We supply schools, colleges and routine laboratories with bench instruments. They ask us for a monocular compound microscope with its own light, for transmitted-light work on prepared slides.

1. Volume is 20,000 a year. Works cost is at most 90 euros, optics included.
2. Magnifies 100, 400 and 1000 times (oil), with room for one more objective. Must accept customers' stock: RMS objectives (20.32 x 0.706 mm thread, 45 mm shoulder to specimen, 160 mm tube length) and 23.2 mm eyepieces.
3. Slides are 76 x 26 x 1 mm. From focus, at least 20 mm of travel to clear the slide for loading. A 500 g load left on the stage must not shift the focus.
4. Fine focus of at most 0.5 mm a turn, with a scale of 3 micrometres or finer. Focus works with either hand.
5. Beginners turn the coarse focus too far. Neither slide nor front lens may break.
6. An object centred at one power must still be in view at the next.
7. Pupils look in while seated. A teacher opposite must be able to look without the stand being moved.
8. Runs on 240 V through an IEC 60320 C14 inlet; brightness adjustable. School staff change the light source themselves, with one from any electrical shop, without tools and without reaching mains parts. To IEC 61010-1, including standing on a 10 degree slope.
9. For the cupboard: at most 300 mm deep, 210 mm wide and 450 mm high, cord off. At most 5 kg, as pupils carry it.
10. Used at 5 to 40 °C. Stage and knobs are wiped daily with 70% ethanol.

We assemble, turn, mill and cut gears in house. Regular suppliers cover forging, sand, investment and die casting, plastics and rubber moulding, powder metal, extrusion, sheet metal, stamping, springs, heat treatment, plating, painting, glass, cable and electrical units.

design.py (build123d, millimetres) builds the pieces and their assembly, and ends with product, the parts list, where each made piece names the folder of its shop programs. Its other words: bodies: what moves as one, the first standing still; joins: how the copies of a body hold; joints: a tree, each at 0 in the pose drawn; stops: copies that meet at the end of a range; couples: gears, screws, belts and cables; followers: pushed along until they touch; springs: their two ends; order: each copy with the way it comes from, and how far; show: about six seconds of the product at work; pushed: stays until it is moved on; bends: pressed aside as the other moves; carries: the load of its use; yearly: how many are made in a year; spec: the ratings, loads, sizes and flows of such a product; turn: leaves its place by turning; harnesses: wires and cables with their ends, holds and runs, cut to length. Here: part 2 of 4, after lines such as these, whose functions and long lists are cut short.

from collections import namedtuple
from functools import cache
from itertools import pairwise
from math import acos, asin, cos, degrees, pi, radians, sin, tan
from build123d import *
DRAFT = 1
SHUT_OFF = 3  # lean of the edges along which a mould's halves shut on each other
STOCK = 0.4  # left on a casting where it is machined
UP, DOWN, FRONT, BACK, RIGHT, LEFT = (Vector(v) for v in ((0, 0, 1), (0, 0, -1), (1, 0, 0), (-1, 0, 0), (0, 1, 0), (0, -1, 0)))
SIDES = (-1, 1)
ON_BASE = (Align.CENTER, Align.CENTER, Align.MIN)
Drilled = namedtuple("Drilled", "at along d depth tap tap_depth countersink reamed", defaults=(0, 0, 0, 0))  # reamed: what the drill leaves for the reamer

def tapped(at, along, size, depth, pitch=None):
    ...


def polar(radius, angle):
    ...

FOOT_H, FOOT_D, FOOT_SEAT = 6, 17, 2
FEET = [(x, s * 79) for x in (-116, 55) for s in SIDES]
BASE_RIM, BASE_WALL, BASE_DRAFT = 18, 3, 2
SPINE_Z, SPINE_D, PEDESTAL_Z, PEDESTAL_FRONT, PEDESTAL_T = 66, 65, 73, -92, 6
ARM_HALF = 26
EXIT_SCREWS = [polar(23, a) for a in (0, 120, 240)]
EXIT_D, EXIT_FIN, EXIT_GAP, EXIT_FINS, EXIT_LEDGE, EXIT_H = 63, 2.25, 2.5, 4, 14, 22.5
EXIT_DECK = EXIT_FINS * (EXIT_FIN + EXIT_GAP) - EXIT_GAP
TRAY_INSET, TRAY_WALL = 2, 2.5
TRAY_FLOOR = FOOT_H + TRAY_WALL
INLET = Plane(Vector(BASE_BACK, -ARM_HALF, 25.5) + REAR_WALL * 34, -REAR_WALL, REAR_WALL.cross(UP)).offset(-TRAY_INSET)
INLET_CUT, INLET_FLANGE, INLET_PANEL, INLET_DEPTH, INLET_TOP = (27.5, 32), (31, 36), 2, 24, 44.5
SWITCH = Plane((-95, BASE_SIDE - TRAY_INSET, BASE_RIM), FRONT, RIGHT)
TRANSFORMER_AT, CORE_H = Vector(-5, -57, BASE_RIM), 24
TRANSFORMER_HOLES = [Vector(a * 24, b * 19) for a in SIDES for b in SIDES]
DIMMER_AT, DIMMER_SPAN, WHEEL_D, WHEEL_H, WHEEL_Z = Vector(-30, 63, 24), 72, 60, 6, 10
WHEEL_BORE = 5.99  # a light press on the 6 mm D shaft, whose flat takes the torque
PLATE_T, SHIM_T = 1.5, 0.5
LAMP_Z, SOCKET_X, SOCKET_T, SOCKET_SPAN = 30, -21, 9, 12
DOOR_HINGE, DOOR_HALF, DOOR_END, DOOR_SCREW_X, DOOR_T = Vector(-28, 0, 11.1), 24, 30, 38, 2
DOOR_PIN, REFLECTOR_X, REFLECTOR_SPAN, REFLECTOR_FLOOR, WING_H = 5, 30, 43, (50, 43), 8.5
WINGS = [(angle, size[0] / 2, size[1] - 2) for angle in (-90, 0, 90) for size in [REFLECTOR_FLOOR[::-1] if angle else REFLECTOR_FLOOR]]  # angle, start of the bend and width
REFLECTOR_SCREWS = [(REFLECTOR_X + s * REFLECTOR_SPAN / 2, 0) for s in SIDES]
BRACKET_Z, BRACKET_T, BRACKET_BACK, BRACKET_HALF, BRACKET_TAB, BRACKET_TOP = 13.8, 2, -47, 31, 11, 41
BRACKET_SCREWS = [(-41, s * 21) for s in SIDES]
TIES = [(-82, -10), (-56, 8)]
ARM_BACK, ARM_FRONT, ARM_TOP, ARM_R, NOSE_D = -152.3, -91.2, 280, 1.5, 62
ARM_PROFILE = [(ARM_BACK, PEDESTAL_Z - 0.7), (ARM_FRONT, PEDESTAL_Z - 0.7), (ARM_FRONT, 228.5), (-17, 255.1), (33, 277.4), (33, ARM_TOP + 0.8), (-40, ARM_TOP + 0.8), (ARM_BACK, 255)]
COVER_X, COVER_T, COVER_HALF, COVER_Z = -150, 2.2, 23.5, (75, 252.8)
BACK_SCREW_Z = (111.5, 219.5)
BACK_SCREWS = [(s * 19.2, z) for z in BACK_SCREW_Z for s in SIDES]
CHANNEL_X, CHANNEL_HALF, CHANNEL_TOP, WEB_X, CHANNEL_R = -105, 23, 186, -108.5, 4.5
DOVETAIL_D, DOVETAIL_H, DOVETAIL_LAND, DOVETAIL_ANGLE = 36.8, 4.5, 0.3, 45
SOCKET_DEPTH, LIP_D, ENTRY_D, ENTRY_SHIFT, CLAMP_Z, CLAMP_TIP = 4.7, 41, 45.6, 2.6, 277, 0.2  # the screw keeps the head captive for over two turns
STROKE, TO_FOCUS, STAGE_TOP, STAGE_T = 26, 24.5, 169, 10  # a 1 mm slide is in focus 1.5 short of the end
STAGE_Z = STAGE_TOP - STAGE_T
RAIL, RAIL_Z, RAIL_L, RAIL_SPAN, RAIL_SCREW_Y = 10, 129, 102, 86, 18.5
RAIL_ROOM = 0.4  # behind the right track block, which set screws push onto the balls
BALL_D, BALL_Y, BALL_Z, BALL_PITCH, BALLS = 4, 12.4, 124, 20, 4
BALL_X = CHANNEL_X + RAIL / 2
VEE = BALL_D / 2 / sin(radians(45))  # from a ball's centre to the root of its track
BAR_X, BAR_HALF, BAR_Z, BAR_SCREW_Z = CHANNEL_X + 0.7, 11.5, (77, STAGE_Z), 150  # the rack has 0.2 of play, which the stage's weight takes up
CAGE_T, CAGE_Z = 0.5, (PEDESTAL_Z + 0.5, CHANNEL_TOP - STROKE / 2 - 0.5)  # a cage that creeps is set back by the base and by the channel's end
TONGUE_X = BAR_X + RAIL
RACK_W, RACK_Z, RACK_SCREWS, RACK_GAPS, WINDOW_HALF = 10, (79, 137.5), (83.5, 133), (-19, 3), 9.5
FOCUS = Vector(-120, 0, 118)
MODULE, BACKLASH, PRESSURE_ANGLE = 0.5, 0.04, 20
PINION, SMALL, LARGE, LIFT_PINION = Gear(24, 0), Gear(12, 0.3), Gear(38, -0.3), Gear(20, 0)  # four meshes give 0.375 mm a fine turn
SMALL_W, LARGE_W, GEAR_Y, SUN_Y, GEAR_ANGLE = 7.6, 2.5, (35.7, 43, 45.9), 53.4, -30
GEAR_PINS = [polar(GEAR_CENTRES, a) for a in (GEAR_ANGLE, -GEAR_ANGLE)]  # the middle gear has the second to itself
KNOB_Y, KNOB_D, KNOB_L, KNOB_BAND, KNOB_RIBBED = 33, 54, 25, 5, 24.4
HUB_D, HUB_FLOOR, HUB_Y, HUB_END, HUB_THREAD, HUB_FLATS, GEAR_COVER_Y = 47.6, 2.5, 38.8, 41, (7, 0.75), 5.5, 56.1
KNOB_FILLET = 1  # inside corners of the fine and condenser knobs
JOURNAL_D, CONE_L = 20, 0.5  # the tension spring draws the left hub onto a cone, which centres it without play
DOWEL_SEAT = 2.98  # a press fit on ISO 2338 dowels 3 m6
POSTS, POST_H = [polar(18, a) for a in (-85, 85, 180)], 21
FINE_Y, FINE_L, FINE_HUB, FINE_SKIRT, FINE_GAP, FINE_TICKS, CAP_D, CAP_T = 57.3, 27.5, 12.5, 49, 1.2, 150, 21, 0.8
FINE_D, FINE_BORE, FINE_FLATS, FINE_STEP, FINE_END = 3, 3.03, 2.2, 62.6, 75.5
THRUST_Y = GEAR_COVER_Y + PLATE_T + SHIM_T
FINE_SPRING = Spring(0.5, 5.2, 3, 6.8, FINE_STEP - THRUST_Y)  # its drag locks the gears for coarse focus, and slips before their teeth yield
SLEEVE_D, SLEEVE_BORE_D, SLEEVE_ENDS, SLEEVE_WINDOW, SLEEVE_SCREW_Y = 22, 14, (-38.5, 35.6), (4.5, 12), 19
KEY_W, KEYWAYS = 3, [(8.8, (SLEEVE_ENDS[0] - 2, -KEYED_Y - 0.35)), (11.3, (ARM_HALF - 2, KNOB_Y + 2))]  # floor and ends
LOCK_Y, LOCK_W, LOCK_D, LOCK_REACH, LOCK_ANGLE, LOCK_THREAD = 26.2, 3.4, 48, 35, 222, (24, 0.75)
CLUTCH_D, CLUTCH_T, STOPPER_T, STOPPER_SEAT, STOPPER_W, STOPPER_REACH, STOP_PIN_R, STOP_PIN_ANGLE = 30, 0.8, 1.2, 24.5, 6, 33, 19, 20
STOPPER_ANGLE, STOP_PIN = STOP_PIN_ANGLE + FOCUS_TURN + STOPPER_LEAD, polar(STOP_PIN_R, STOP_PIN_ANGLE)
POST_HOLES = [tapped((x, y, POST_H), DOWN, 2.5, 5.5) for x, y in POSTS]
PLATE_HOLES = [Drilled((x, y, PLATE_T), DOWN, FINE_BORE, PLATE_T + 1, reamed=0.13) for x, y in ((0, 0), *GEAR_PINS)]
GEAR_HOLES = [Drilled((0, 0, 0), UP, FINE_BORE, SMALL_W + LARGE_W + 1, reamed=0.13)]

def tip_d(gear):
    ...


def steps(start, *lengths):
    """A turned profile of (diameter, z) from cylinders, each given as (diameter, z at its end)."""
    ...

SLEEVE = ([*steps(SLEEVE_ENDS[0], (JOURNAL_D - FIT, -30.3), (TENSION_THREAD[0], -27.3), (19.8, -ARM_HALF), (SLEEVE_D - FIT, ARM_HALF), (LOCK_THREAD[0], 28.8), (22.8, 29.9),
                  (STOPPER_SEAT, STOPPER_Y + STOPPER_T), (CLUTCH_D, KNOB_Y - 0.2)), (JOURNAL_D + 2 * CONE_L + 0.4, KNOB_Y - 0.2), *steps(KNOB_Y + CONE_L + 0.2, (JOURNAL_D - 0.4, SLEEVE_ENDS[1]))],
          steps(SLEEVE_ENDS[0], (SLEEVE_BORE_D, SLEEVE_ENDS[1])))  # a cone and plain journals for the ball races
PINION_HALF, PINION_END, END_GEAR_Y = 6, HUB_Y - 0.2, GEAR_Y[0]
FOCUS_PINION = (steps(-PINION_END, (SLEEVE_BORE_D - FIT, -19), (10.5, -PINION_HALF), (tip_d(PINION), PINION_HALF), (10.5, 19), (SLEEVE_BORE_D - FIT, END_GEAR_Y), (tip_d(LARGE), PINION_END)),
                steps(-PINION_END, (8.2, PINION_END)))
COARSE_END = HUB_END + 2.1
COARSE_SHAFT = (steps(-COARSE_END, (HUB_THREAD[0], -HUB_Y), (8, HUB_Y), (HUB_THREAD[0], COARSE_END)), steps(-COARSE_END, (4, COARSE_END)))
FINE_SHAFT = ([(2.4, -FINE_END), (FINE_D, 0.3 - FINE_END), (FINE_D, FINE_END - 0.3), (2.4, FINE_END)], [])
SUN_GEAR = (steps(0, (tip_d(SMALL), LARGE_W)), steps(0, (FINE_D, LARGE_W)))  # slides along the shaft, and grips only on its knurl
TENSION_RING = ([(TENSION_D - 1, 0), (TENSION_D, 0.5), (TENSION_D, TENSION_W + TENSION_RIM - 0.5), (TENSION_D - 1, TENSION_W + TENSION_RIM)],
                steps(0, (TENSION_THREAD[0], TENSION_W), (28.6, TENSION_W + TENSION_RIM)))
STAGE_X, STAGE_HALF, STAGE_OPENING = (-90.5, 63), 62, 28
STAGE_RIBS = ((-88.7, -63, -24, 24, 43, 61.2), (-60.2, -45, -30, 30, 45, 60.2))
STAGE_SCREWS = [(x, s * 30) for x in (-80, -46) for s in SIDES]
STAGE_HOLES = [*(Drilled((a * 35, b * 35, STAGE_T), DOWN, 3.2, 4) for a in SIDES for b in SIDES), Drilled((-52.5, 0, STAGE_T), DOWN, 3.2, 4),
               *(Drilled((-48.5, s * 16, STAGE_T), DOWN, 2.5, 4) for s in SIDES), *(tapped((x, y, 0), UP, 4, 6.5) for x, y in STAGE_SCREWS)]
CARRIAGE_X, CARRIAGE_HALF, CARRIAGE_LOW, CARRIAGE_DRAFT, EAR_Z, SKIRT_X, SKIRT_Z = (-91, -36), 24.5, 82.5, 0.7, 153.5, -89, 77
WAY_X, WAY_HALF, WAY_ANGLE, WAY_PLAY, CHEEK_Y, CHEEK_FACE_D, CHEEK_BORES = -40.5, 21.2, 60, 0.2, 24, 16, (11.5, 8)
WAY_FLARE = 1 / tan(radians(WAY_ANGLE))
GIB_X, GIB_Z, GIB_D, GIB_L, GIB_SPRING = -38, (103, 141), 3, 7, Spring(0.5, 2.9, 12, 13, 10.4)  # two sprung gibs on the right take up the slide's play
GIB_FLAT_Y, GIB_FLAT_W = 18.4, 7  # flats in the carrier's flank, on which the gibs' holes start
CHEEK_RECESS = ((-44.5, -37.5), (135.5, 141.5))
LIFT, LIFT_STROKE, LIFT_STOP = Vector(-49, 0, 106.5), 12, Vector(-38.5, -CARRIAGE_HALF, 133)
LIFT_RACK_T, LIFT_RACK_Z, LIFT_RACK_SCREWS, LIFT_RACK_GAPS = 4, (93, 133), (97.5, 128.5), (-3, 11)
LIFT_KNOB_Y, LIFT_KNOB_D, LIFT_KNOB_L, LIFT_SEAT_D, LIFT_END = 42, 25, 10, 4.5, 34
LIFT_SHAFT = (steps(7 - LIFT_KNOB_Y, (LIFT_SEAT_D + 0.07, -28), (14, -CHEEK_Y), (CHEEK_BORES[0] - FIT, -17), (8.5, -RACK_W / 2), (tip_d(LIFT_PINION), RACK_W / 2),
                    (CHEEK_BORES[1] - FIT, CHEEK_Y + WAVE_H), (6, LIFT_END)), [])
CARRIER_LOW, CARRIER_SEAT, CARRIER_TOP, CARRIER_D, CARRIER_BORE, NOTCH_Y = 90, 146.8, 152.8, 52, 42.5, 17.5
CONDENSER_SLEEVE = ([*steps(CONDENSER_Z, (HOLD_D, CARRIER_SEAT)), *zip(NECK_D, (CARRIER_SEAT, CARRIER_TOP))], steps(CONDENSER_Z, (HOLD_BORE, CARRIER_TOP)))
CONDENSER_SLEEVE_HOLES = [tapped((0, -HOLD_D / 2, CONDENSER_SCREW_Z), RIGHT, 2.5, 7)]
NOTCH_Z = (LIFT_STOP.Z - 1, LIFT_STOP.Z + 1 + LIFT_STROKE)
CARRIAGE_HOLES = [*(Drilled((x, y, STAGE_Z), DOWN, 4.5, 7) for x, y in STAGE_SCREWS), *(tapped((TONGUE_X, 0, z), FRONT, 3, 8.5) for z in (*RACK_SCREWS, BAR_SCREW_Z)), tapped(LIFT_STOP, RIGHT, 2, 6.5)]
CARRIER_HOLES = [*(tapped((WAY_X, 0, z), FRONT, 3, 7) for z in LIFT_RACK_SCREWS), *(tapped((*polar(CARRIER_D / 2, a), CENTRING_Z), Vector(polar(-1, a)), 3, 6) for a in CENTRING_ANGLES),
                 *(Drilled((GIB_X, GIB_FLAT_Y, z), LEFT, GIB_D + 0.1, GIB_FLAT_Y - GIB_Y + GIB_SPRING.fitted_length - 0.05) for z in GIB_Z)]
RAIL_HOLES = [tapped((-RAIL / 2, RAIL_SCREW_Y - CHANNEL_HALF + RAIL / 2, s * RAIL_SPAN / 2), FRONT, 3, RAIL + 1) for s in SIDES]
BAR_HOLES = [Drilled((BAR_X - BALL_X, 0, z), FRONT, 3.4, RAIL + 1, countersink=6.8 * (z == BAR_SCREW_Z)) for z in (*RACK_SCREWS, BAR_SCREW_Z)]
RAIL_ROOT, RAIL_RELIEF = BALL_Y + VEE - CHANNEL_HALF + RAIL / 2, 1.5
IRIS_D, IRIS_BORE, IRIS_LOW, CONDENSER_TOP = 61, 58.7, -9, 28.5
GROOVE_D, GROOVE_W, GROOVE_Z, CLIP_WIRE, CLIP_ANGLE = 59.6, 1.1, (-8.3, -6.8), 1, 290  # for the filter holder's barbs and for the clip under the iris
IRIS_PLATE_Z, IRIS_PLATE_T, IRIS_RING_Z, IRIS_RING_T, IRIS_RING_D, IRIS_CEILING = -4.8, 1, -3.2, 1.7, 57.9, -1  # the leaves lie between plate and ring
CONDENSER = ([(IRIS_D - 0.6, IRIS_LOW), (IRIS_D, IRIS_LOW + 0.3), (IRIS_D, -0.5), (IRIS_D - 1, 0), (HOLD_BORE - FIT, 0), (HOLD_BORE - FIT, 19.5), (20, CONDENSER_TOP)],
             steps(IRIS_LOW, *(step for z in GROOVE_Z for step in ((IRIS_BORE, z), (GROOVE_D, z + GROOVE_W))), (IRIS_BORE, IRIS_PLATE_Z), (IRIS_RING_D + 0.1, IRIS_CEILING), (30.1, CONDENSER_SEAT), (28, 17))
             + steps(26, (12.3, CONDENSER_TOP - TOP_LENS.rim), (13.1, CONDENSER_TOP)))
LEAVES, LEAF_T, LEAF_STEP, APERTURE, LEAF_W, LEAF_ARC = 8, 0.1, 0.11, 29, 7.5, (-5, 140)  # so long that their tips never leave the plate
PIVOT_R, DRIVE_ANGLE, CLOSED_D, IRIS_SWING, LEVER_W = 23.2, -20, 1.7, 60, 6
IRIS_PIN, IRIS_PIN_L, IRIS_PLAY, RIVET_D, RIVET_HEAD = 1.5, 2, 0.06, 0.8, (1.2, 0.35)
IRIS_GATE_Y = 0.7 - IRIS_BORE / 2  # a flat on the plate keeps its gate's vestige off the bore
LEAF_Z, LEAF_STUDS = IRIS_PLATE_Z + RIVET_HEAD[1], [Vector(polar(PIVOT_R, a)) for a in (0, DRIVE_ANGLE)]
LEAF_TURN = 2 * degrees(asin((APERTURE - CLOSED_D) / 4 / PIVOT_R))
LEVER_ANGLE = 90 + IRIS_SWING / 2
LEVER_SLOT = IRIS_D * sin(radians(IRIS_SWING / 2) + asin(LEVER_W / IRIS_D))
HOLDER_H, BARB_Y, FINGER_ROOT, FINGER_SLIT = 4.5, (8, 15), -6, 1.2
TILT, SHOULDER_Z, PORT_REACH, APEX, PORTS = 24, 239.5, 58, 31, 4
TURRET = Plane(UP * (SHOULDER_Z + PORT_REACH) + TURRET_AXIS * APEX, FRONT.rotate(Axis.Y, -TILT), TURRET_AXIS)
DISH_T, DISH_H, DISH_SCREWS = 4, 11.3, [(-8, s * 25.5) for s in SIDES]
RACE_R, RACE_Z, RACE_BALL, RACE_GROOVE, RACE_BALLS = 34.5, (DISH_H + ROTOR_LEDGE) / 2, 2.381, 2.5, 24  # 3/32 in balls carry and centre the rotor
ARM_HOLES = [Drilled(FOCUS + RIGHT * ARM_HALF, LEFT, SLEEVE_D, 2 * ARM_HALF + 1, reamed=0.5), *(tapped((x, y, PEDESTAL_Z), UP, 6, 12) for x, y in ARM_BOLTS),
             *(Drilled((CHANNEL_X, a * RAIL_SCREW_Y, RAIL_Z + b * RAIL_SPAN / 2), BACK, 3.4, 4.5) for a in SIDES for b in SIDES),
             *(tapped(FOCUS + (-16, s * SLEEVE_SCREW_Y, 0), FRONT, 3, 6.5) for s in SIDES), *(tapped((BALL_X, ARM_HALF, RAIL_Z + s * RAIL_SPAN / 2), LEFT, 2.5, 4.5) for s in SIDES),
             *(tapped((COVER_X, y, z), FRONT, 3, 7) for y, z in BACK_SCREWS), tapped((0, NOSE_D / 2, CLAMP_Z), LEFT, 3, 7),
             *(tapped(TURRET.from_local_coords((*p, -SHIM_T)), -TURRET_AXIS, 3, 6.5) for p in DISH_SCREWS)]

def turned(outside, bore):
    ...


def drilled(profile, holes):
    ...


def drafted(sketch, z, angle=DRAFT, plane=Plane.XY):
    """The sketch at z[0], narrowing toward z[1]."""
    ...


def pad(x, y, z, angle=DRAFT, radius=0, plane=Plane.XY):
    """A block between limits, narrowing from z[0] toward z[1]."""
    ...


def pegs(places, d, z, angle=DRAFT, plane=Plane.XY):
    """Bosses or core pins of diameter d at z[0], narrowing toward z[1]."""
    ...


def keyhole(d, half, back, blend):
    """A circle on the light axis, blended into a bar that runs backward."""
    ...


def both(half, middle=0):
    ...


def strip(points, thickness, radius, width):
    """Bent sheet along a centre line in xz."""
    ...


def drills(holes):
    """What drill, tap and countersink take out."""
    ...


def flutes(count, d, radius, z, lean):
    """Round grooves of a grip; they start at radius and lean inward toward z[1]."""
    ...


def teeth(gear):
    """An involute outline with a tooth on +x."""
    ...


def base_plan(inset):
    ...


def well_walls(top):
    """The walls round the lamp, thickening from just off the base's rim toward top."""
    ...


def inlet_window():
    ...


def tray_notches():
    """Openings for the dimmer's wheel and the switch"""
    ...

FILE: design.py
def make_tray():
    dimmer_posts = [DIMMER_AT + FRONT * s * DIMMER_SPAN / 2 for s in SIDES]
    transformer_posts = [TRANSFORMER_AT + p for p in TRANSFORMER_HOLES]
    upright = Plane((INLET.origin.X, INLET.origin.Y, 0), INLET.x_dir, UP)
    with BuildPart() as tray:
        add(drafted(base_plan(TRAY_INSET), (BASE_RIM, FOOT_H)))
        fillet(tray.faces().sort_by(Axis.Z)[0].edges(), 1)
        add(drafted(base_plan(TRAY_INSET + TRAY_WALL), (BASE_RIM, TRAY_FLOOR)), mode=Mode.SUBTRACT)
        fillet(tray.faces().filter_by(Plane.XY).sort_by(Axis.Z)[1].edges(), TRAY_WALL / 2)
        add(pad(both(17.3), (-INLET_PANEL - 0.15, 0), (BASE_RIM, INLET_TOP), 0.6, plane=upright))
        add([pad((s * 14.9, s * 17.3), (-14, -0.5), (TRAY_FLOOR, INLET_TOP - 3), 0.6, plane=upright) for s in SIDES])  # they bear the plug's push and pull
        add(inlet_window(), mode=Mode.SUBTRACT)
        add(pad(both(14, SWITCH.origin.X), (SWITCH.origin.Y - TRAY_WALL, SWITCH.origin.Y), (BASE_RIM, BASE_RIM + 6.2), 0.6))
        add(tray_notches(), mode=Mode.SUBTRACT)
        # Bosses, hinge cradles, a rib that keeps the wheel on its shaft, the lamp well's foot and opening, vents and slots for cable ties
        for places, d, top in ((FEET, 8.5, BASE_RIM), (transformer_posts, 8.3, BASE_RIM), (dimmer_posts, 6.5, DIMMER_AT.Z), (BRACKET_SCREWS, 6.3, BRACKET_Z),
                               ([(DOOR_SCREW_X, 0)], 8.2, FOOT_H + 5)):
            add(pegs(places, d, (TRAY_FLOOR, top), 0.7))
        for a in SIDES:
            for b in SIDES:
                add(pad(both(1.6, DOOR_HINGE.X + a * (DOOR_PIN / 2 + 1.7)), both(3.3, b * (DOOR_HALF + 3.7)), (TRAY_FLOOR, BRACKET_Z)))
        add(pad(both(5.5, DIMMER_AT.X), both(0.8, DIMMER_AT.Y), (TRAY_FLOOR, WHEEL_Z - 0.5)))
        add(well_walls(TRAY_FLOOR) - pad((DOOR_HINGE.X - 10, SOCKET_X), both(40), (BASE_RIM, TRAY_FLOOR)))
        add(pegs(FEET, 4.7, (BASE_RIM, FOOT_H), 0.6) + pegs(transformer_posts, 4, (BASE_RIM, TRAY_FLOOR), 0) + pegs([(DOOR_SCREW_X, 0)], 4, (BASE_RIM, FOOT_H), 0)
            + pegs(dimmer_posts, 2.5, (DIMMER_AT.Z, DIMMER_AT.Z - 9), 0) + pegs(BRACKET_SCREWS, 2.5, (BRACKET_Z, FOOT_H), 0), mode=Mode.SUBTRACT)
        add(pad((DOOR_HINGE.X - DOOR_HINGE.Z + FOOT_H - DOOR_T, DOOR_END), both(DOOR_HALF + 0.3), (TRAY_FLOOR, FOOT_H), 0), mode=Mode.SUBTRACT)
        add([pad(both(1.2, x + 5 * k), y, (TRAY_FLOOR, FOOT_H), 3) for x, y in ((18, (32, 68)), (TRANSFORMER_AT.X - 12.5, both(18, TRANSFORMER_AT.Y))) for k in range(6)], mode=Mode.SUBTRACT)
        add([pad(both(1.1, x + s * 3), both(2.2, y), (TRAY_FLOOR, FOOT_H), 3) for x, y in TIES for s in SIDES], mode=Mode.SUBTRACT)
    return tray.part


def make_lamp_door():
    """Drawn about its hinge"""
    low, top, heel, end = FOOT_H - DOOR_T - DOOR_HINGE.Z, FOOT_H - DOOR_HINGE.Z, DOOR_PIN / 2 + 0.15, DOOR_SCREW_X - DOOR_HINGE.X
    with BuildPart() as door:
        add(pad((-heel, end + 7), both(DOOR_HALF), (top, low)))
        for s in SIDES:
            add([pad(both(half), (s * (DOOR_HALF - width), s * DOOR_HALF), (top, 0), angle) for half, width, angle in ((heel, 7, DRAFT), (DOOR_PIN / 2, 1, 0))])
            add(pegs([(0, 0)], DOOR_PIN, (s * (DOOR_HALF - 6.5), s * (DOOR_HALF + 6.5)), 0, Plane.XZ))
        add(pegs(REFLECTOR_SCREWS, 5.2, (top, 0)))
        add(pegs(REFLECTOR_SCREWS, 1.9, (0, low), 0), mode=Mode.SUBTRACT)
        chamfer(door.faces().sort_by(Axis.Z)[0].edges().sort_by(Axis.X)[0], 1)
        add([pad((13, 47), both(1.2, y), (low, top), 3) for y in range(-15, 16, 5)] + pegs([(end, 0)], 3.5, (low, top)), mode=Mode.SUBTRACT)
    return door.part


def reflector_floor():
    with BuildSketch() as floor:
        with Locations((REFLECTOR_X, 0)):
            Rectangle(*REFLECTOR_FLOOR)
        with Locations(REFLECTOR_SCREWS):
            Circle(1.2, mode=Mode.SUBTRACT)
    return floor.sketch


def make_lamp_reflector():
    """Keeps the lamp's heat off the door, the tray and the bench"""
    with BuildPart() as reflector:
        extrude(reflector_floor(), SHIM_T)
        for angle, start, width in WINGS:
            wing = strip([(start - 1, SHIM_T / 2), (start + 1.5 * SHIM_T, SHIM_T / 2), (start + 1.5 * SHIM_T, WING_H)], SHIM_T, SHIM_T, width)
            add(Pos(REFLECTOR_X, 0) * Rot(0, 0, angle) * wing)
    return reflector.part


def bracket_foot():
    with BuildSketch() as foot:
        with Locations(((BRACKET_BACK + SOCKET_X - 3 * BRACKET_T) / 2, 0)):
            RectangleRounded(SOCKET_X - 3 * BRACKET_T - BRACKET_BACK, 2 * BRACKET_HALF, 2)
        with Locations((SOCKET_X - 3 * BRACKET_T, 0)):
            Rectangle(2 * BRACKET_T, 2 * BRACKET_TAB)
        with Locations(BRACKET_SCREWS):
            Circle(1.6, mode=Mode.SUBTRACT)
    return foot.sketch


def bracket_upright():
    """Its x runs up from the end of the bend."""
    start = BRACKET_Z + 2 * BRACKET_T
    with BuildSketch() as upright:
        Rectangle(BRACKET_TOP - start, 2 * BRACKET_TAB, align=(Align.MIN, Align.CENTER))
        fillet(upright.vertices().group_by(Axis.X)[-1], 2)
        with Locations((LAMP_Z - start, 0)):
            SlotOverall(11, 6, mode=Mode.SUBTRACT)
    return upright.sketch


BRACKET_HOLES = [tapped((SOCKET_X, s * SOCKET_SPAN / 2, LAMP_Z), BACK, 2, BRACKET_T + 1) for s in SIDES]


def make_lamp_bracket():
    """Carries the lamp socket and keeps the door's pins in their cradles"""
    bend = Vector(SOCKET_X - 2 * BRACKET_T, 0, BRACKET_Z + 2 * BRACKET_T)
    with BuildPart() as bracket:
        with BuildSketch(Plane.XY.offset(BRACKET_Z)):
            add(bracket_foot())
        extrude(amount=BRACKET_T)
        revolve(bracket.faces().sort_by(Axis.X)[-1], Axis(bend, LEFT), 90)
        with BuildSketch(Plane((SOCKET_X, 0, bend.Z), UP, BACK)):
            add(bracket_upright())
        extrude(amount=BRACKET_T)
        add(drills(BRACKET_HOLES), mode=Mode.SUBTRACT)
    return bracket.part


def make_dimmer_plate():
    with BuildPart() as plate:
        with BuildSketch():
            RectangleRounded(DIMMER_SPAN + 12, 30, 3)
            Circle(4.6, mode=Mode.SUBTRACT)
            with Locations((-DIMMER_SPAN / 2, 0), (DIMMER_SPAN / 2, 0), (12, 0)):
                Circle(1.6, mode=Mode.SUBTRACT)
        extrude(amount=PLATE_T)
    return plate.part


def d_shape(d, flat):
    with BuildSketch() as shape:
        Circle(d / 2)
        split(bisect_by=Plane.YZ.offset(flat), keep=Keep.BOTTOM)
    return shape.sketch


def make_dimmer_wheel():
    with BuildPart() as wheel:
        add(turned([(WHEEL_D - 0.4, 0), (WHEEL_D, WHEEL_H), (WHEEL_D - 5, WHEEL_H), (WHEEL_D - 5.4, 2), (10.4, 2), (10, 8)], []))
        add(flutes(60, 2, WHEEL_D / 2 + 0.5, (WHEEL_H + 1, -1), 2), mode=Mode.SUBTRACT)
        with BuildSketch():
            add(d_shape(WHEEL_BORE, 1.5))
        extrude(amount=8, mode=Mode.SUBTRACT)
    return wheel.part


def make_light_exit():
    fins = [p for k in range(1, EXIT_FINS) for z in [k * (EXIT_FIN + EXIT_GAP)] for p in ((EXIT_D, z - EXIT_GAP), (54, z - EXIT_GAP + 0.4), (54, z - 0.4), (EXIT_D, z))]
    with BuildPart() as housing:
        add(turned([(EXIT_D, 0), *fins, (EXIT_D, EXIT_DECK - 0.5), (EXIT_D - 1, EXIT_DECK), (50, EXIT_DECK), (48.5, EXIT_H)],
                   [(49.4, 0), (48.8, EXIT_LEDGE), (39, EXIT_LEDGE), (39.2, EXIT_DECK), (42.1, EXIT_DECK), (42.2, 19.5), (45.3, 19.5), (45.5, EXIT_H)]))  # takes a 45 mm filter
        add(pad(both(30), both(10), (EXIT_H, 19.5), 20), mode=Mode.SUBTRACT)
        add(pegs(EXIT_SCREWS, 5.2, (EXIT_LEDGE, 0)))
        add(pegs(EXIT_SCREWS, 1.9, (0, 7.5), 0.6), mode=Mode.SUBTRACT)
    return housing.part


# Arm
@cache
def arm_back_core():
    """The ribbed room behind the back cover"""
    with BuildPart() as core:
        for half, z, x in ((11, (77, 90), WEB_X), (22.6, (81, 165), WEB_X), (22.6, (168, 186.5), WEB_X), (22.6, (189, 218.3), -95), (22.6, (220.7, 252), -95)):
            add(pad(both(half), z, (COVER_X, x), radius=2.5, plane=Plane.YZ))
        for s in SIDES:
            add(pad((s * 14, s * ARM_HALF), both(15, FOCUS.Z), (WEB_X, FOCUS.X - 16), radius=2, plane=Plane.YZ), mode=Mode.SUBTRACT)
            for z, root in zip(BACK_SCREW_Z, (FOCUS.X - 15, -95)):
                add(pad((s * 15, s * (ARM_HALF + 1)), both(4, z), (root, COVER_X), radius=2, plane=Plane.YZ), mode=Mode.SUBTRACT)
        add(pad(both(COVER_HALF + 0.4), (COVER_Z[0] - 0.4, COVER_Z[1] + 0.4), (ARM_BACK - 1, COVER_X), 3, 2, Plane.YZ))
    return core.part


def arm_lower_cores():
    """The guide channel and the hollow under the neck"""
    channel = pad((CHANNEL_X + 0.2, ARM_FRONT + 3), both(CHANNEL_HALF - 0.2), (PEDESTAL_Z - 1, CHANNEL_TOP - STOCK), 0.55)
    return [pad((-87, -36), both(22), (225, 251.5), 2, 3), channel.fillet(CHANNEL_R, channel.edges().filter_by(Axis.X).group_by(Axis.Z)[-1])]


def arm_front_core():
    """The hollow in the neck, whose mouth the neck plate closes"""
    (x0, z0), (x1, z1) = ARM_PROFILE[-2:]
    tunnel = pad(both(23), (253.5, 273.2), (35, -127), 0.55, 2, Plane.YZ) + pad(both(23), (247, 260), (35, -30), 0.55, plane=Plane.YZ)
    return tunnel.split(Plane((x0, 0, z0), z_dir=(z1 - z0, 0, x0 - x1)).offset(-3), Keep.BOTTOM)


def arm_top_core():
    floor = ARM_TOP - SOCKET_DEPTH + STOCK
    return turned([(18, 272), (18.5, floor), (LIP_D - 2.2, floor), (LIP_D - 1.5, ARM_TOP + 2)], []) - arm_front_core()


@cache
def arm_casting():
    with BuildSketch() as profile:
        Polygon(*ARM_PROFILE, align=None)
    with BuildPart() as nose:
        add(drafted(profile.sketch, (0, NOSE_D / 2 + 1), plane=Plane.XZ))
        mirror(about=Plane.XZ)
        extrude(keyhole(NOSE_D, ARM_HALF - 0.1, -21, 12), ARM_TOP + 1, mode=Mode.INTERSECT)
    with BuildPart() as arm:
        add(drafted(profile.sketch, (0, ARM_HALF), plane=Plane.XZ))
        split(bisect_by=Plane.YZ, keep=Keep.BOTTOM)
        fillet(arm.faces().sort_by(Axis.Y)[0].edges().filter_by(lambda e: e.center().Z > 100 and e.center().X < -1), ARM_R)
        with BuildSketch(Plane((ARM_FRONT - 0.4, -ARM_HALF, 229), RIGHT, FRONT)):  # fades out toward the nose
            Polygon((-1, -3), (9, -3), (-1, 7), align=None)
        extrude(amount=72, dir=FRONT.rotate(Axis.Y, -16.5), mode=Mode.SUBTRACT)
        add(pegs([(FOCUS.X, FOCUS.Z)], SLEEVE_D - 1, (ARM_HALF, 13), 2, plane=Plane.XZ), mode=Mode.SUBTRACT)
        mirror(about=Plane.XZ)
        add(nose.part)
        add([arm_back_core(), *arm_lower_cores(), arm_front_core(), arm_top_core()], mode=Mode.SUBTRACT)
    return arm.part


def make_arm():
    with BuildPart() as arm:
        add(arm_casting())
        add(pad(both(200), both(50), (PEDESTAL_Z, ARM_TOP), 0), mode=Mode.INTERSECT)
        add(pad(both(60), both(50), (-SHIM_T, 5), 0, plane=TURRET), mode=Mode.SUBTRACT)
        add(pad((-CHANNEL_HALF, CHANNEL_HALF + RAIL_ROOM), (PEDESTAL_Z - 10, CHANNEL_TOP), (CHANNEL_X, ARM_FRONT + 1), 0, CHANNEL_R, Plane.YZ), mode=Mode.SUBTRACT)
        add(pad(both(WINDOW_HALF), (RACK_Z[0], RACK_Z[1] + STROKE), (CHANNEL_X, WEB_X - 0.5), 0, CHANNEL_R, Plane.YZ), mode=Mode.SUBTRACT)  # its ends stop the rack
        # The head's dovetail drops in off centre and is pushed under the lip on the left
        for y, d, taper in ((ENTRY_SHIFT, ENTRY_D, 0), (0, LIP_D, 0), (0, DOVETAIL_D, DOVETAIL_ANGLE - 90)):
            add(pegs([(0, y)], d, (ARM_TOP, ARM_TOP - SOCKET_DEPTH), taper), mode=Mode.SUBTRACT)
        add(drills(ARM_HOLES), mode=Mode.SUBTRACT)
    return arm.part


def make_back_cover():
    with BuildPart() as cover:
        add(pad(both(COVER_HALF), (0, COVER_Z[1] - COVER_Z[0]), (0, COVER_T), 2, 2))
        with Locations([(y, z - COVER_Z[0], COVER_T) for y, z in BACK_SCREWS]):
            CounterSinkHole(1.7, 3.4, counter_sink_angle=90)
    return cover.part


# Focus guide and stage
def vee(root, length):
    """A 90 degree ball track along z, open toward -y, with a relief for the grinding wheel."""
    with BuildPart() as track:
        with BuildSketch():
            Polygon((0, root), (-3, root - 3), (3, root - 3), align=None)
            with Locations((0, root - 1)):
                Rectangle(RAIL_RELIEF, 2)
        extrude(amount=length, both=True)
    return track.part


def make_track_block():
    with BuildPart() as block:
        Box(RAIL, RAIL, RAIL_L)
        add([vee(RAIL_ROOT, RAIL_L), *drills(RAIL_HOLES)], mode=Mode.SUBTRACT)
    return block.part


def make_slide_bar():
    with BuildPart() as bar:
        add(pad((BAR_X - BALL_X, TONGUE_X - BALL_X), both(BAR_HALF), BAR_Z, 0))
        add([Rot(0, 0, angle) * vee(VEE - BALL_Y, STAGE_TOP) for angle in (0, 180)] + drills(BAR_HOLES), mode=Mode.SUBTRACT)
    return bar.part


def make_ball_cage():
    with BuildPart() as cage:
        with BuildSketch():
            with Locations((sum(CAGE_Z) / 2 - BALL_Z, 0)):
                RectangleRounded(CAGE_Z[1] - CAGE_Z[0], 8, 1)
            with GridLocations(BALL_PITCH, 0, BALLS, 1):
                Circle(BALL_D / 2 + 0.05, mode=Mode.SUBTRACT)
        extrude(amount=CAGE_T)
    return cage.part


Rack = namedtuple("Rack", "thickness ends gaps holes")


def rack_sizes(thickness, ends, gaps, screws, pinion):
    """A rack is drawn about its pitch point, with the teeth toward -x."""
    return Rack(thickness, [z - pinion.Z for z in ends], gaps, [Drilled((-MODULE, 0, z - pinion.Z), FRONT, 3.4, thickness + 1, countersink=6.8) for z in screws])


FOCUS_RACK = rack_sizes(RACK_W, RACK_Z, RACK_GAPS, RACK_SCREWS, FOCUS)
LIFT_RACK = rack_sizes(LIFT_RACK_T, LIFT_RACK_Z, LIFT_RACK_GAPS, LIFT_RACK_SCREWS, LIFT)


def rack(sizes):
    half = lambda x: (pi * MODULE / 2 + BACKLASH) / 2 - x * tan(radians(PRESSURE_ANGLE))
    with BuildPart() as bar:
        add(pad((-MODULE, sizes.thickness - MODULE), both(RACK_W / 2), sizes.ends, 0))
        with BuildSketch(Plane.XZ), Locations([(0, k * pi * MODULE) for k in range(sizes.gaps[0], sizes.gaps[1] + 1)]):
            Polygon(*[(x, s * half(x)) for x, s in ((-MODULE, -1), (1.25 * MODULE, -1), (1.25 * MODULE, 1), (-MODULE, 1))], align=None)
        extrude(amount=RACK_W, both=True, mode=Mode.SUBTRACT)
        add(drills(sizes.holes), mode=Mode.SUBTRACT)
    return bar.part


def make_focus_rack():
    return rack(FOCUS_RACK)


def make_condenser_rack():
    return rack(LIFT_RACK)


def way(play):
    """The condenser slide's dovetail, seen from above, with its play on the right."""
    with BuildSketch() as section:
        Polygon(*[(WAY_X + x, s * (WAY_HALF - play * (s > 0) - x * WAY_FLARE)) for x, s in ((0, -1), (7, -1), (7, 1), (0, 1))], align=None)
    return section.sketch


def carriage_cores():
    return [pad(both(18.3), (70, 155), (CARRIAGE_X[1], -87.5), radius=2.5, plane=Plane.YZ), pad((SKIRT_X - 0.2, CARRIAGE_X[1] + 5), both(30), (SKIRT_Z - 1, CARRIAGE_LOW), SHUT_OFF)]


@cache
def carriage_casting():
    with BuildSketch() as section:
        half = [(CARRIAGE_HALF, SKIRT_Z - 0.7), (CARRIAGE_HALF, EAR_Z), (36, EAR_Z), (36, STAGE_Z + 0.9)]
        Polygon(*half, *[(-y, z) for y, z in half[::-1]], align=None)
        fillet(section.vertices(), 1)
    with BuildPart() as carriage:
        add(drafted(section.sketch, CARRIAGE_X[::-1], CARRIAGE_DRAFT, Plane.YZ))
        add(pad(both(BAR_HALF), (SKIRT_Z + 0.2, STAGE_Z - 0.5), (CARRIAGE_X[0], TONGUE_X - STOCK), 3, plane=Plane.YZ))
        add(carriage_cores(), mode=Mode.SUBTRACT)
    return carriage.part


def make_carriage():
    with BuildPart() as carriage:
        add(carriage_casting())
        add(pad((TONGUE_X, 0), both(50), (0, STAGE_Z), 0), mode=Mode.INTERSECT)
        with BuildSketch():
            add(way(0))
        extrude(amount=STAGE_Z, mode=Mode.SUBTRACT)
        for s, bore in zip(SIDES, CHEEK_BORES):
            add(Plane(LIFT, z_dir=RIGHT * s).location * turned(steps(0, (bore, CHEEK_Y), (CHEEK_FACE_D, 30)), []), mode=Mode.SUBTRACT)
        add(pad(*CHEEK_RECESS, (CHEEK_Y, 30), 0, 1.5, Plane.XZ), mode=Mode.SUBTRACT)
        add(drills(CARRIAGE_HOLES), mode=Mode.SUBTRACT)
    return carriage.part


@cache
def stage_casting():
    with BuildPart() as stage:
        add(pad(STAGE_X, both(STAGE_HALF), (-STOCK, STAGE_T + STOCK), 1.5, 2.5))
        chamfer(stage.faces().sort_by(Axis.Z)[-1].edges(), 1.2)
        add([pad((x0 + 1.1, x1 - 1.1), (y0 + 1.1, y1 - 1.1), (-STOCK, STAGE_T - 3), 3, 2) for x0, x1 in pairwise(STAGE_RIBS[0]) for y0, y1 in pairwise(STAGE_RIBS[1])], mode=Mode.SUBTRACT)
        add(pegs(STAGE_SCREWS, 9.5, (STAGE_T - 3, -STOCK), 3))
    return stage.part


def make_stage():
    with BuildPart() as stage:
        add(stage_casting())
        add(pad(both(100), both(100), (0, STAGE_T), 0), mode=Mode.INTERSECT)
        add(pegs([(0, 0)], STAGE_OPENING, (0, STAGE_T), 0) + drills(STAGE_HOLES), mode=Mode.SUBTRACT)
    return stage.part


# Focus drive
def make_bearing_sleeve():
    with BuildPart() as sleeve:
        add(turned(*SLEEVE))
        add(pad((SLEEVE_WINDOW[0], SLEEVE_D), both(SLEEVE_D), both(SLEEVE_WINDOW[1] / 2), 0), mode=Mode.SUBTRACT)
        for floor, (start, end) in KEYWAYS:
            with BuildSketch(Plane.YZ.offset(floor)):
                SlotCenterPoint((0, (start + end) / 2), (0, end), KEY_W)
            extrude(amount=SLEEVE_D, mode=Mode.SUBTRACT)
    return sleeve.part


def keyed_ring(outer, seat, keyway, thickness):
    with BuildPart() as washer:
        with BuildSketch():
            Circle(outer / 2)
            Circle(seat / 2 + 0.1, mode=Mode.SUBTRACT)
            with Locations((keyway[0] + 0.15, 0)):
                Rectangle(2, KEY_W - 0.2, align=(Align.MIN, Align.CENTER))
        extrude(amount=thickness)
    return washer.part


def make_keyed_washer():
    """Keeps the coarse knob's drag from turning the tension ring"""
    return keyed_ring(32, JOURNAL_D, KEYWAYS[0], SHIM_T)


def make_clutch_plate():
    """Keeps the lock ring from dragging the stopper off its setting"""
    return keyed_ring(CLUTCH_D, STOPPER_SEAT, KEYWAYS[1], CLUTCH_T)


def levered(d, reach, width):
    """A disc with a lever along x."""
    with BuildSketch() as outline:
        Circle(d / 2)
        SlotOverall(reach, width, align=(Align.MIN, Align.CENTER))
        fillet(outline.vertices().filter_by(lambda v: 0 < v.X < d / 2), 1.5)
    return outline.sketch


def make_stopper():
    with BuildPart() as stopper:
        extrude(levered(CLUTCH_D, STOPPER_REACH, STOPPER_W), STOPPER_T)
        Hole(STOPPER_SEAT / 2 + 0.1)
    return stopper.part


def lock_casting():
    return drafted(levered(LOCK_D, LOCK_REACH, 8), (0, LOCK_W), 2) - pegs([(0, 0)], SLEEVE_D, (LOCK_W, 0), 3)


def make_lock_ring():
    with BuildPart() as lock:
        add(lock_casting())
        Hole(LOCK_THREAD[0] / 2)
    return lock.part


def hobbed(blank, *gears):
    with BuildPart() as part:
        add(turned(*blank))
        for gear, z0, z1 in gears:
            with BuildSketch(Plane.XY.offset(z0)):
                Circle(tip_d(gear))
                add(teeth(gear), mode=Mode.SUBTRACT)
            extrude(amount=z1 - z0, mode=Mode.SUBTRACT)
    return part.part


FOCUS_TEETH = [(PINION, -PINION_HALF, PINION_HALF), (LARGE, END_GEAR_Y, PINION_END)]
LIFT_TEETH, SUN_TEETH = (LIFT_PINION, *both(RACK_W / 2)), (SMALL, 0, LARGE_W)


def make_focus_pinion():
    return hobbed(FOCUS_PINION, *FOCUS_TEETH)


def make_sun_gear():
    return hobbed(SUN_GEAR, SUN_TEETH)


def gear_blank():
    """Gated on a web across the bore, which the drill takes out."""
    with BuildPart() as gear:
        with BuildSketch():
            add(teeth(SMALL), rotation=180 / SMALL.teeth)
        extrude(amount=SMALL_W)
        with BuildSketch(Plane.XY.offset(SMALL_W)):
            add(teeth(LARGE))
        extrude(amount=LARGE_W)
        add(pegs([(0, 0)], FINE_D - 0.3, (0, SMALL_W + 1), 0.6), mode=Mode.SUBTRACT)
    return gear.part


def make_reduction_gear():
    with BuildPart() as gear:
        add(gear_blank())
        add(drills(GEAR_HOLES), mode=Mode.SUBTRACT)
    return gear.part


def make_coarse_shaft():
    with BuildPart() as shaft:
        add(turned(*COARSE_SHAFT))
        add([pad((a * HUB_FLATS / 2, a * 5), both(5), (b * HUB_Y, b * COARSE_END), 0) for a in SIDES for b in SIDES], mode=Mode.SUBTRACT)
    return shaft.part


def make_fine_shaft():
    with BuildPart() as shaft:
        add(turned(*FINE_SHAFT))
        add(pegs([(0, 0)], FINE_D + 0.06, (SUN_Y, SUN_Y + LARGE_W), 0))  # the knurl
        add([pad((a * FINE_FLATS / 2, a * FINE_D), both(FINE_D), (b * FINE_STEP, b * FINE_END), 0) for a in SIDES for b in SIDES], mode=Mode.SUBTRACT)
    return shaft.part


def flatted(d, flats, length):
    """A round with two flats."""
    with BuildPart() as key:
        with BuildSketch():
            Circle(d / 2)
            Rectangle(flats, 2 * d, mode=Mode.INTERSECT)
        extrude(amount=length)
    return key.part


def make_seat_washer():
    """Spreads a fine nut's squeeze from the shaft's steps over the knob's hub"""
    with BuildPart() as washer:
        Cylinder(2.65, SHIM_T, align=ON_BASE)
        add(flatted(FINE_D + 0.05, FINE_FLATS + 0.05, SHIM_T), mode=Mode.SUBTRACT)
    return washer.part

def hub_core():
    return pegs([(0, 0)], JOURNAL_D - 0.6, (0, HUB_Y - KNOB_Y - STOCK), 1.5)


def hub_casting():
    end = HUB_END - KNOB_Y
    with BuildPart() as hub:
        add(turned([(HUB_D, 0), (HUB_D - 0.1, HUB_FLOOR), (JOURNAL_D + 5, HUB_FLOOR), (JOURNAL_D + 4.8, end)], []))
        add(pegs(POSTS, 6, (HUB_FLOOR, POST_H)) + pegs(GEAR_PINS[1:], 7, (HUB_FLOOR, GEAR_Y[1] - KNOB_Y - 0.1)))
        add([*hub_core(), *pegs(GEAR_PINS[:1], tip_d(SMALL) + 1.2, (end, HUB_FLOOR), 2), flatted(HUB_THREAD[0] + 0.05, HUB_FLATS + 0.05, end)], mode=Mode.SUBTRACT)
    return hub.part


def make_knob_hub():
    """Runs on the sleeve, and carries the gears and the coarse knob"""
    with BuildPart() as hub:
        add(hub_casting())
        add(turned([(JOURNAL_D + 2 * CONE_L, 0), *steps(CONE_L, (JOURNAL_D, HUB_Y - KNOB_Y))], []), mode=Mode.SUBTRACT)
        with Locations(*GEAR_PINS, STOP_PIN):
            Hole(DOWEL_SEAT / 2)
        add(drills(POST_HOLES), mode=Mode.SUBTRACT)
    return hub.part


def plate_blank():
    with BuildSketch() as blank:
        Circle(22.5)
        with Locations((0, 0), *GEAR_PINS):
            Circle(FINE_D / 2 - 0.2, mode=Mode.SUBTRACT)
        with Locations(POSTS):
            Circle(1.45, mode=Mode.SUBTRACT)
    return blank.face()


def make_gear_plate():
    """Covers the gears, steadies their pins and carries the fine shaft"""
    with BuildPart() as plate:
        extrude(plate_blank(), PLATE_T)
        add(drills(PLATE_HOLES), mode=Mode.SUBTRACT)
    return plate.part


def make_coarse_knob():
    with BuildPart() as knob:
        add(turned([(KNOB_D - 3.4, 0), (KNOB_D - 2.6, 0.4), (KNOB_D - 2.4, KNOB_BAND), (KNOB_D - 0.8, KNOB_BAND), (KNOB_D, KNOB_RIBBED), (KNOB_D - 1.8, KNOB_RIBBED), (KNOB_D - 3.2, KNOB_L)],
                   [(HUB_D + 0.2, 0), (HUB_D - 0.2, POST_H), (HUB_D + 0.2, KNOB_L)]))
        add(flutes(48, 2.4, KNOB_D / 2 + 0.5, (KNOB_RIBBED + 0.5, KNOB_BAND - 0.5), 1.2), mode=Mode.SUBTRACT)
        # Lugs that the gear plate clamps on the hub's posts, and the index of the fine scale
        with BuildSketch(Plane.XY.offset(POST_H)):
            for post in POSTS:
                SlotCenterPoint(Vector(post) * 1.2, post, 7)
            Circle(HUB_D / 2 + 1, mode=Mode.INTERSECT)
            with Locations(POSTS):
                Circle(1.4, mode=Mode.SUBTRACT)
        extrude(amount=GEAR_COVER_Y - KNOB_Y - POST_H)
        add(pad((23, 27), both(0.2), (KNOB_L, KNOB_L - 0.3), 0), mode=Mode.SUBTRACT)
    return knob.part


@cache
def make_left_fine_knob():
    boss, seat, waist = THRUST_Y - FINE_Y, FINE_STEP + SHIM_T - FINE_Y, (13.6, 10)
    with BuildPart() as knob:
        with BuildSketch(Plane.XZ) as section:
            Polygon((0, seat), (2.75, seat), (2.8, boss), (4.3, boss), (4.5, FINE_HUB - 3.5), (6.5, FINE_HUB - 1.5), (6.8, FINE_L - 2.8), (10.1, FINE_L - 2.8), (11.5, 9), (22.4, 1.8), (22.5, FINE_GAP), (FINE_SKIRT / 2, FINE_GAP), (FINE_SKIRT / 2 - 0.1, 3),
                    waist, (12, FINE_L), (CAP_D / 2 + 0.15, FINE_L), (CAP_D / 2 + 0.1, FINE_L - CAP_T), (5, FINE_L - CAP_T), (4.6, FINE_HUB), (0, FINE_HUB), align=None)
            fillet([*section.vertices().group_by(Axis.Y)[-3], section.vertices().sort_by_distance(waist)[0]], KNOB_FILLET)
        revolve(axis=Axis.Z)
        add(flutes(32, 1.8, 13.9, (11, FINE_L + 1), 5), mode=Mode.SUBTRACT)
        add(flatted(FINE_D - 0.03, FINE_FLATS, FINE_HUB), mode=Mode.SUBTRACT)
    return knob.part


def make_right_fine_knob():
    """Its skirt has a tick for each 2.5 micrometres, and its boss leaves the spring room"""
    skirt = Plane((FINE_SKIRT / 2 - 0.1, 0, 3), (-10.8, 0, 7), (7, 0, 10.8))
    with BuildPart() as knob:
        add(make_left_fine_knob())
        add(pegs([(0, 0)], 10, (0, THRUST_Y - FINE_Y + 0.8), 0), mode=Mode.SUBTRACT)
        add([Rot(0, 0, k * 360 / FINE_TICKS) * pad((-0.5, 2 if k % 10 else 3.5), both(0.15), (0.2, -0.15), 0, plane=skirt) for k in range(FINE_TICKS)], mode=Mode.SUBTRACT)
    return knob.part


def make_fine_spring():
    return coil(FINE_SPRING)


def make_knob_cap():
    return turned(steps(0, (CAP_D, CAP_T)), [])


def make_tension_ring():
    return turned(*TENSION_RING)


# Condenser
def carrier_ring():
    z = (CARRIER_TOP, CARRIER_SEAT - STOCK)
    with BuildPart() as holder:
        add(pegs([(0, 0)], CARRIER_D, z))
        add([pad((-37, -22), both(2.5, s * 8), (CARRIER_TOP, CARRIER_SEAT + 0.5)) for s in SIDES])
        add(pegs([(0, 0)], CARRIER_BORE - 0.4, z, 1.5), mode=Mode.SUBTRACT)
    return holder.part


@cache
def carrier_casting():
    with BuildSketch() as slide:
        add(way(0))
        offset(amount=0.8, kind=Kind.INTERSECTION)
        split(bisect_by=Plane.YZ.offset(WAY_X + 6), keep=Keep.BOTTOM)
    with BuildPart() as carrier:
        add(drafted(slide.sketch, (CARRIER_TOP, CARRIER_LOW), 0.55))
        add(carrier_ring())
    return carrier.part


def make_condenser_carrier():
    with BuildPart() as carrier:
        with BuildSketch():
            add(way(WAY_PLAY))
            Rectangle(68, 68)
        extrude(amount=CARRIER_TOP)
        add(carrier_casting(), mode=Mode.INTERSECT)
        add(turned(steps(CARRIER_LOW, (CARRIER_D + 2, CARRIER_SEAT), (CARRIER_BORE, CARRIER_TOP)), []), mode=Mode.SUBTRACT)
        add(pad(both(8, WAY_X), (-NOTCH_Y, -30), NOTCH_Z, 0), mode=Mode.SUBTRACT)  # the stop screw runs in it
        add([pad((GIB_FLAT_Y, 30), both(GIB_FLAT_W / 2, z), both(8, WAY_X), 0, 1.5, Plane.YZ) for z in GIB_Z], mode=Mode.SUBTRACT)
        add(drills(CARRIER_HOLES), mode=Mode.SUBTRACT)
    return carrier.part


def make_condenser_sleeve():
    return drilled(CONDENSER_SLEEVE, CONDENSER_SLEEVE_HOLES)


def make_gib():
    with BuildPart() as gib:
        Cylinder(GIB_D / 2, 2 * GIB_L, align=ON_BASE)
        split(bisect_by=Plane(UP * GIB_L, z_dir=UP.rotate(Axis.Y, 90 - WAY_ANGLE)), keep=Keep.BOTTOM)
    return gib.part


def make_gib_spring():
    return coil(GIB_SPRING)


def make_condenser_pinion():
    return hobbed(LIFT_SHAFT, LIFT_TEETH)


def make_condenser_knob():
    """Drawn from its outer face inward."""
    with BuildPart() as knob:
        add(turned([(21.5, 0.3), (22, 0), (LIFT_KNOB_D - 1.5, 0), (LIFT_KNOB_D - 0.5, 0.5), (LIFT_KNOB_D, LIFT_KNOB_L), (LIFT_KNOB_D - 4.4, LIFT_KNOB_L), (LIFT_KNOB_D - 4.8, 2.3), (10.6, 2.3), (10.2, 14)], []))
        boss, rim = knob.faces().filter_by(Plane.XY).sort_by(Axis.Z)[2].edges().sort_by(SortBy.RADIUS)
        fillet(rim, KNOB_FILLET)
        fillet(boss, KNOB_FILLET / 2)
        add(flutes(40, 1.2, LIFT_KNOB_D / 2 + 0.25, (LIFT_KNOB_L + 0.5, -1), 1.5), mode=Mode.SUBTRACT)
        add(pegs([(0, 0)], LIFT_SEAT_D, (7, 14), 0) + pegs([(0, 0)], LIFT_SEAT_D, (7, 2.3)), mode=Mode.SUBTRACT)
    return knob.part


def make_condenser_body():
    with BuildPart() as body:
        add(turned(*CONDENSER))
        add(pad(both(LEVER_SLOT / 2), (0, IRIS_D), (IRIS_LOW, IRIS_RING_Z + IRIS_RING_T + 0.2), 0), mode=Mode.SUBTRACT)  # its ends stop the lever
    return body.part


def make_iris_leaf():
    middle = (APERTURE + LEAF_W) / 2
    with BuildPart() as leaf:
        with BuildSketch():
            Polygon(*LEAF_STUDS[::-1], polar(middle, -LEAF_ARC[0]), polar(middle, LEAF_ARC[0]), align=None)
            offset(amount=1.3)
            SlotArc(Edge.make_circle(middle, start_angle=LEAF_ARC[0], end_angle=LEAF_ARC[1]), LEAF_W)
            with Locations(LEAF_STUDS):
                Circle(RIVET_D / 2, mode=Mode.SUBTRACT)
        extrude(amount=LEAF_T)
    return leaf.part


def make_iris_stud():
    """Riveted to a leaf: one is its pivot in the plate, and one runs in the ring's slot"""
    return turned(steps(-IRIS_PIN_L, (IRIS_PIN, 0), (RIVET_D, LEAF_T), (RIVET_HEAD[0], LEAF_T + RIVET_HEAD[1])), [])


def make_iris_plate():
    """Takes the leaves' pivots, and bears the ring on its posts; its tab keys it in the lever's slot"""
    with BuildPart() as plate:
        with BuildSketch():
            Circle(IRIS_D / 2 - 0.2)
            Rectangle(LEVER_SLOT - 0.2, IRIS_D, align=(Align.CENTER, Align.MIN), mode=Mode.INTERSECT)
            add(d_shape(IRIS_BORE - 0.1, -IRIS_GATE_Y), rotation=-90)
            Circle(APERTURE / 2, mode=Mode.SUBTRACT)
            with PolarLocations(PIVOT_R, LEAVES):
                Circle((IRIS_PIN + IRIS_PLAY) / 2, mode=Mode.SUBTRACT)
        extrude(amount=-IRIS_PLATE_T)
        with PolarLocations(28, LEAVES, 12):
            Cylinder(0.9, IRIS_RING_Z - IRIS_PLATE_Z, align=ON_BASE)
    return plate.part


def make_iris_ring():
    """Its slots swing the leaves, so that the opening follows the lever evenly"""
    pivot, drive = LEAF_STUDS
    track = [(pivot + (drive - pivot).rotate(Axis.Z, share * LEAF_TURN)).rotate(Axis.Z, share * IRIS_SWING) for share in (-0.02, 0.5, 1.02)]
    with BuildPart() as lever:
        with BuildSketch():
            Circle(IRIS_RING_D / 2)
            SlotCenterPoint(polar(30, LEVER_ANGLE), polar(40, LEVER_ANGLE), LEVER_W)
            Circle(APERTURE / 2, mode=Mode.SUBTRACT)
            with PolarLocations(0, LEAVES):
                SlotArc(Edge.make_three_point_arc(*track), IRIS_PIN + IRIS_PLAY, mode=Mode.SUBTRACT)
        extrude(amount=IRIS_RING_T)
    return lever.part


def make_iris_clip():
    """Keeps the iris in when the filter holder is off"""
    with BuildPart() as clip:
        with BuildSketch(Plane.XZ), Locations(((GROOVE_D - CLIP_WIRE) / 2, 0)):
            Circle(CLIP_WIRE / 2)
        revolve(axis=Axis.Z, revolution_arc=CLIP_ANGLE)
    return clip.part


def make_filter_holder():
    """A lip hooks into the groove, and two barbs snap in after it, on stretches of the rim that are slit from the floor."""
    spigot, crest = IRIS_BORE - 0.3, GROOVE_D - 0.15
    with BuildPart() as holder:
        add(turned([(IRIS_D - 1.4, -HOLDER_H), (IRIS_D - 0.2, 0.6 - HOLDER_H), (IRIS_D, 0), (spigot, 0), (spigot, 2)],
                   [(30, -HOLDER_H), (30.1, -3), (32.7, -3), (32.9, -0.5), (35.4, -0.5), (35.6, -3), (55.8, -3), (56, 2)]))  # takes a 32.5 mm filter
        fillet(holder.faces().filter_by(Plane.XY).group_by(Axis.Z)[1].sort_by(SortBy.AREA)[-1].edges(), 0.8)
        for band, ledge in (((-IRIS_D, -28), (0.8, 0.8)), (BARB_Y, (0.6, 1.1))):
            add(turned([(spigot, ledge[0]), (crest, ledge[1]), (crest, 1.2), (spigot, 2)], steps(ledge[0], (57, 2))) & pad(both(IRIS_D), band, (0, 2), 0))
        slit = turned([(55.6, -HOLDER_H), (55.7, -2)], [(55.8 - 2 * FINGER_SLIT, -HOLDER_H), (55.7 - 2 * FINGER_SLIT, -2)])
        add(slit & pad(both(IRIS_D), (FINGER_ROOT, BARB_Y[1] + FINGER_SLIT), (0, -HOLDER_H)), mode=Mode.SUBTRACT)
        add(pad(both(IRIS_D), both(FINGER_SLIT / 2, BARB_Y[1]), (2, -HOLDER_H)) - pegs([(0, 0)], 55, (2, -HOLDER_H), 0), mode=Mode.SUBTRACT)
    return holder.part


# Nosepiece and objectives
def make_neck_plate():
    """Shuts dust and stray light out of the neck"""
    with BuildPart() as plate:
        with BuildSketch():
            with Locations((-17.5, 0)):
                RectangleRounded(63, 48.6, 1.5)
            with Locations(DISH_SCREWS):
                Circle(3.6)
                Circle(1.6, mode=Mode.SUBTRACT)
            Circle(3.5, mode=Mode.SUBTRACT)
            with Locations((-APEX * tan(radians(TILT)), 0)):
                Circle(7.5, mode=Mode.SUBTRACT)
        extrude(amount=SHIM_T)
    return plate.part


def race(side):
    """The balls' groove in the dish (-1) or in the rotor (1)."""
    return Pos(0, 0, RACE_Z - side * (RACE_GROOVE - RACE_BALL) / 2) * Solid.make_torus(RACE_R, RACE_GROOVE / 2)
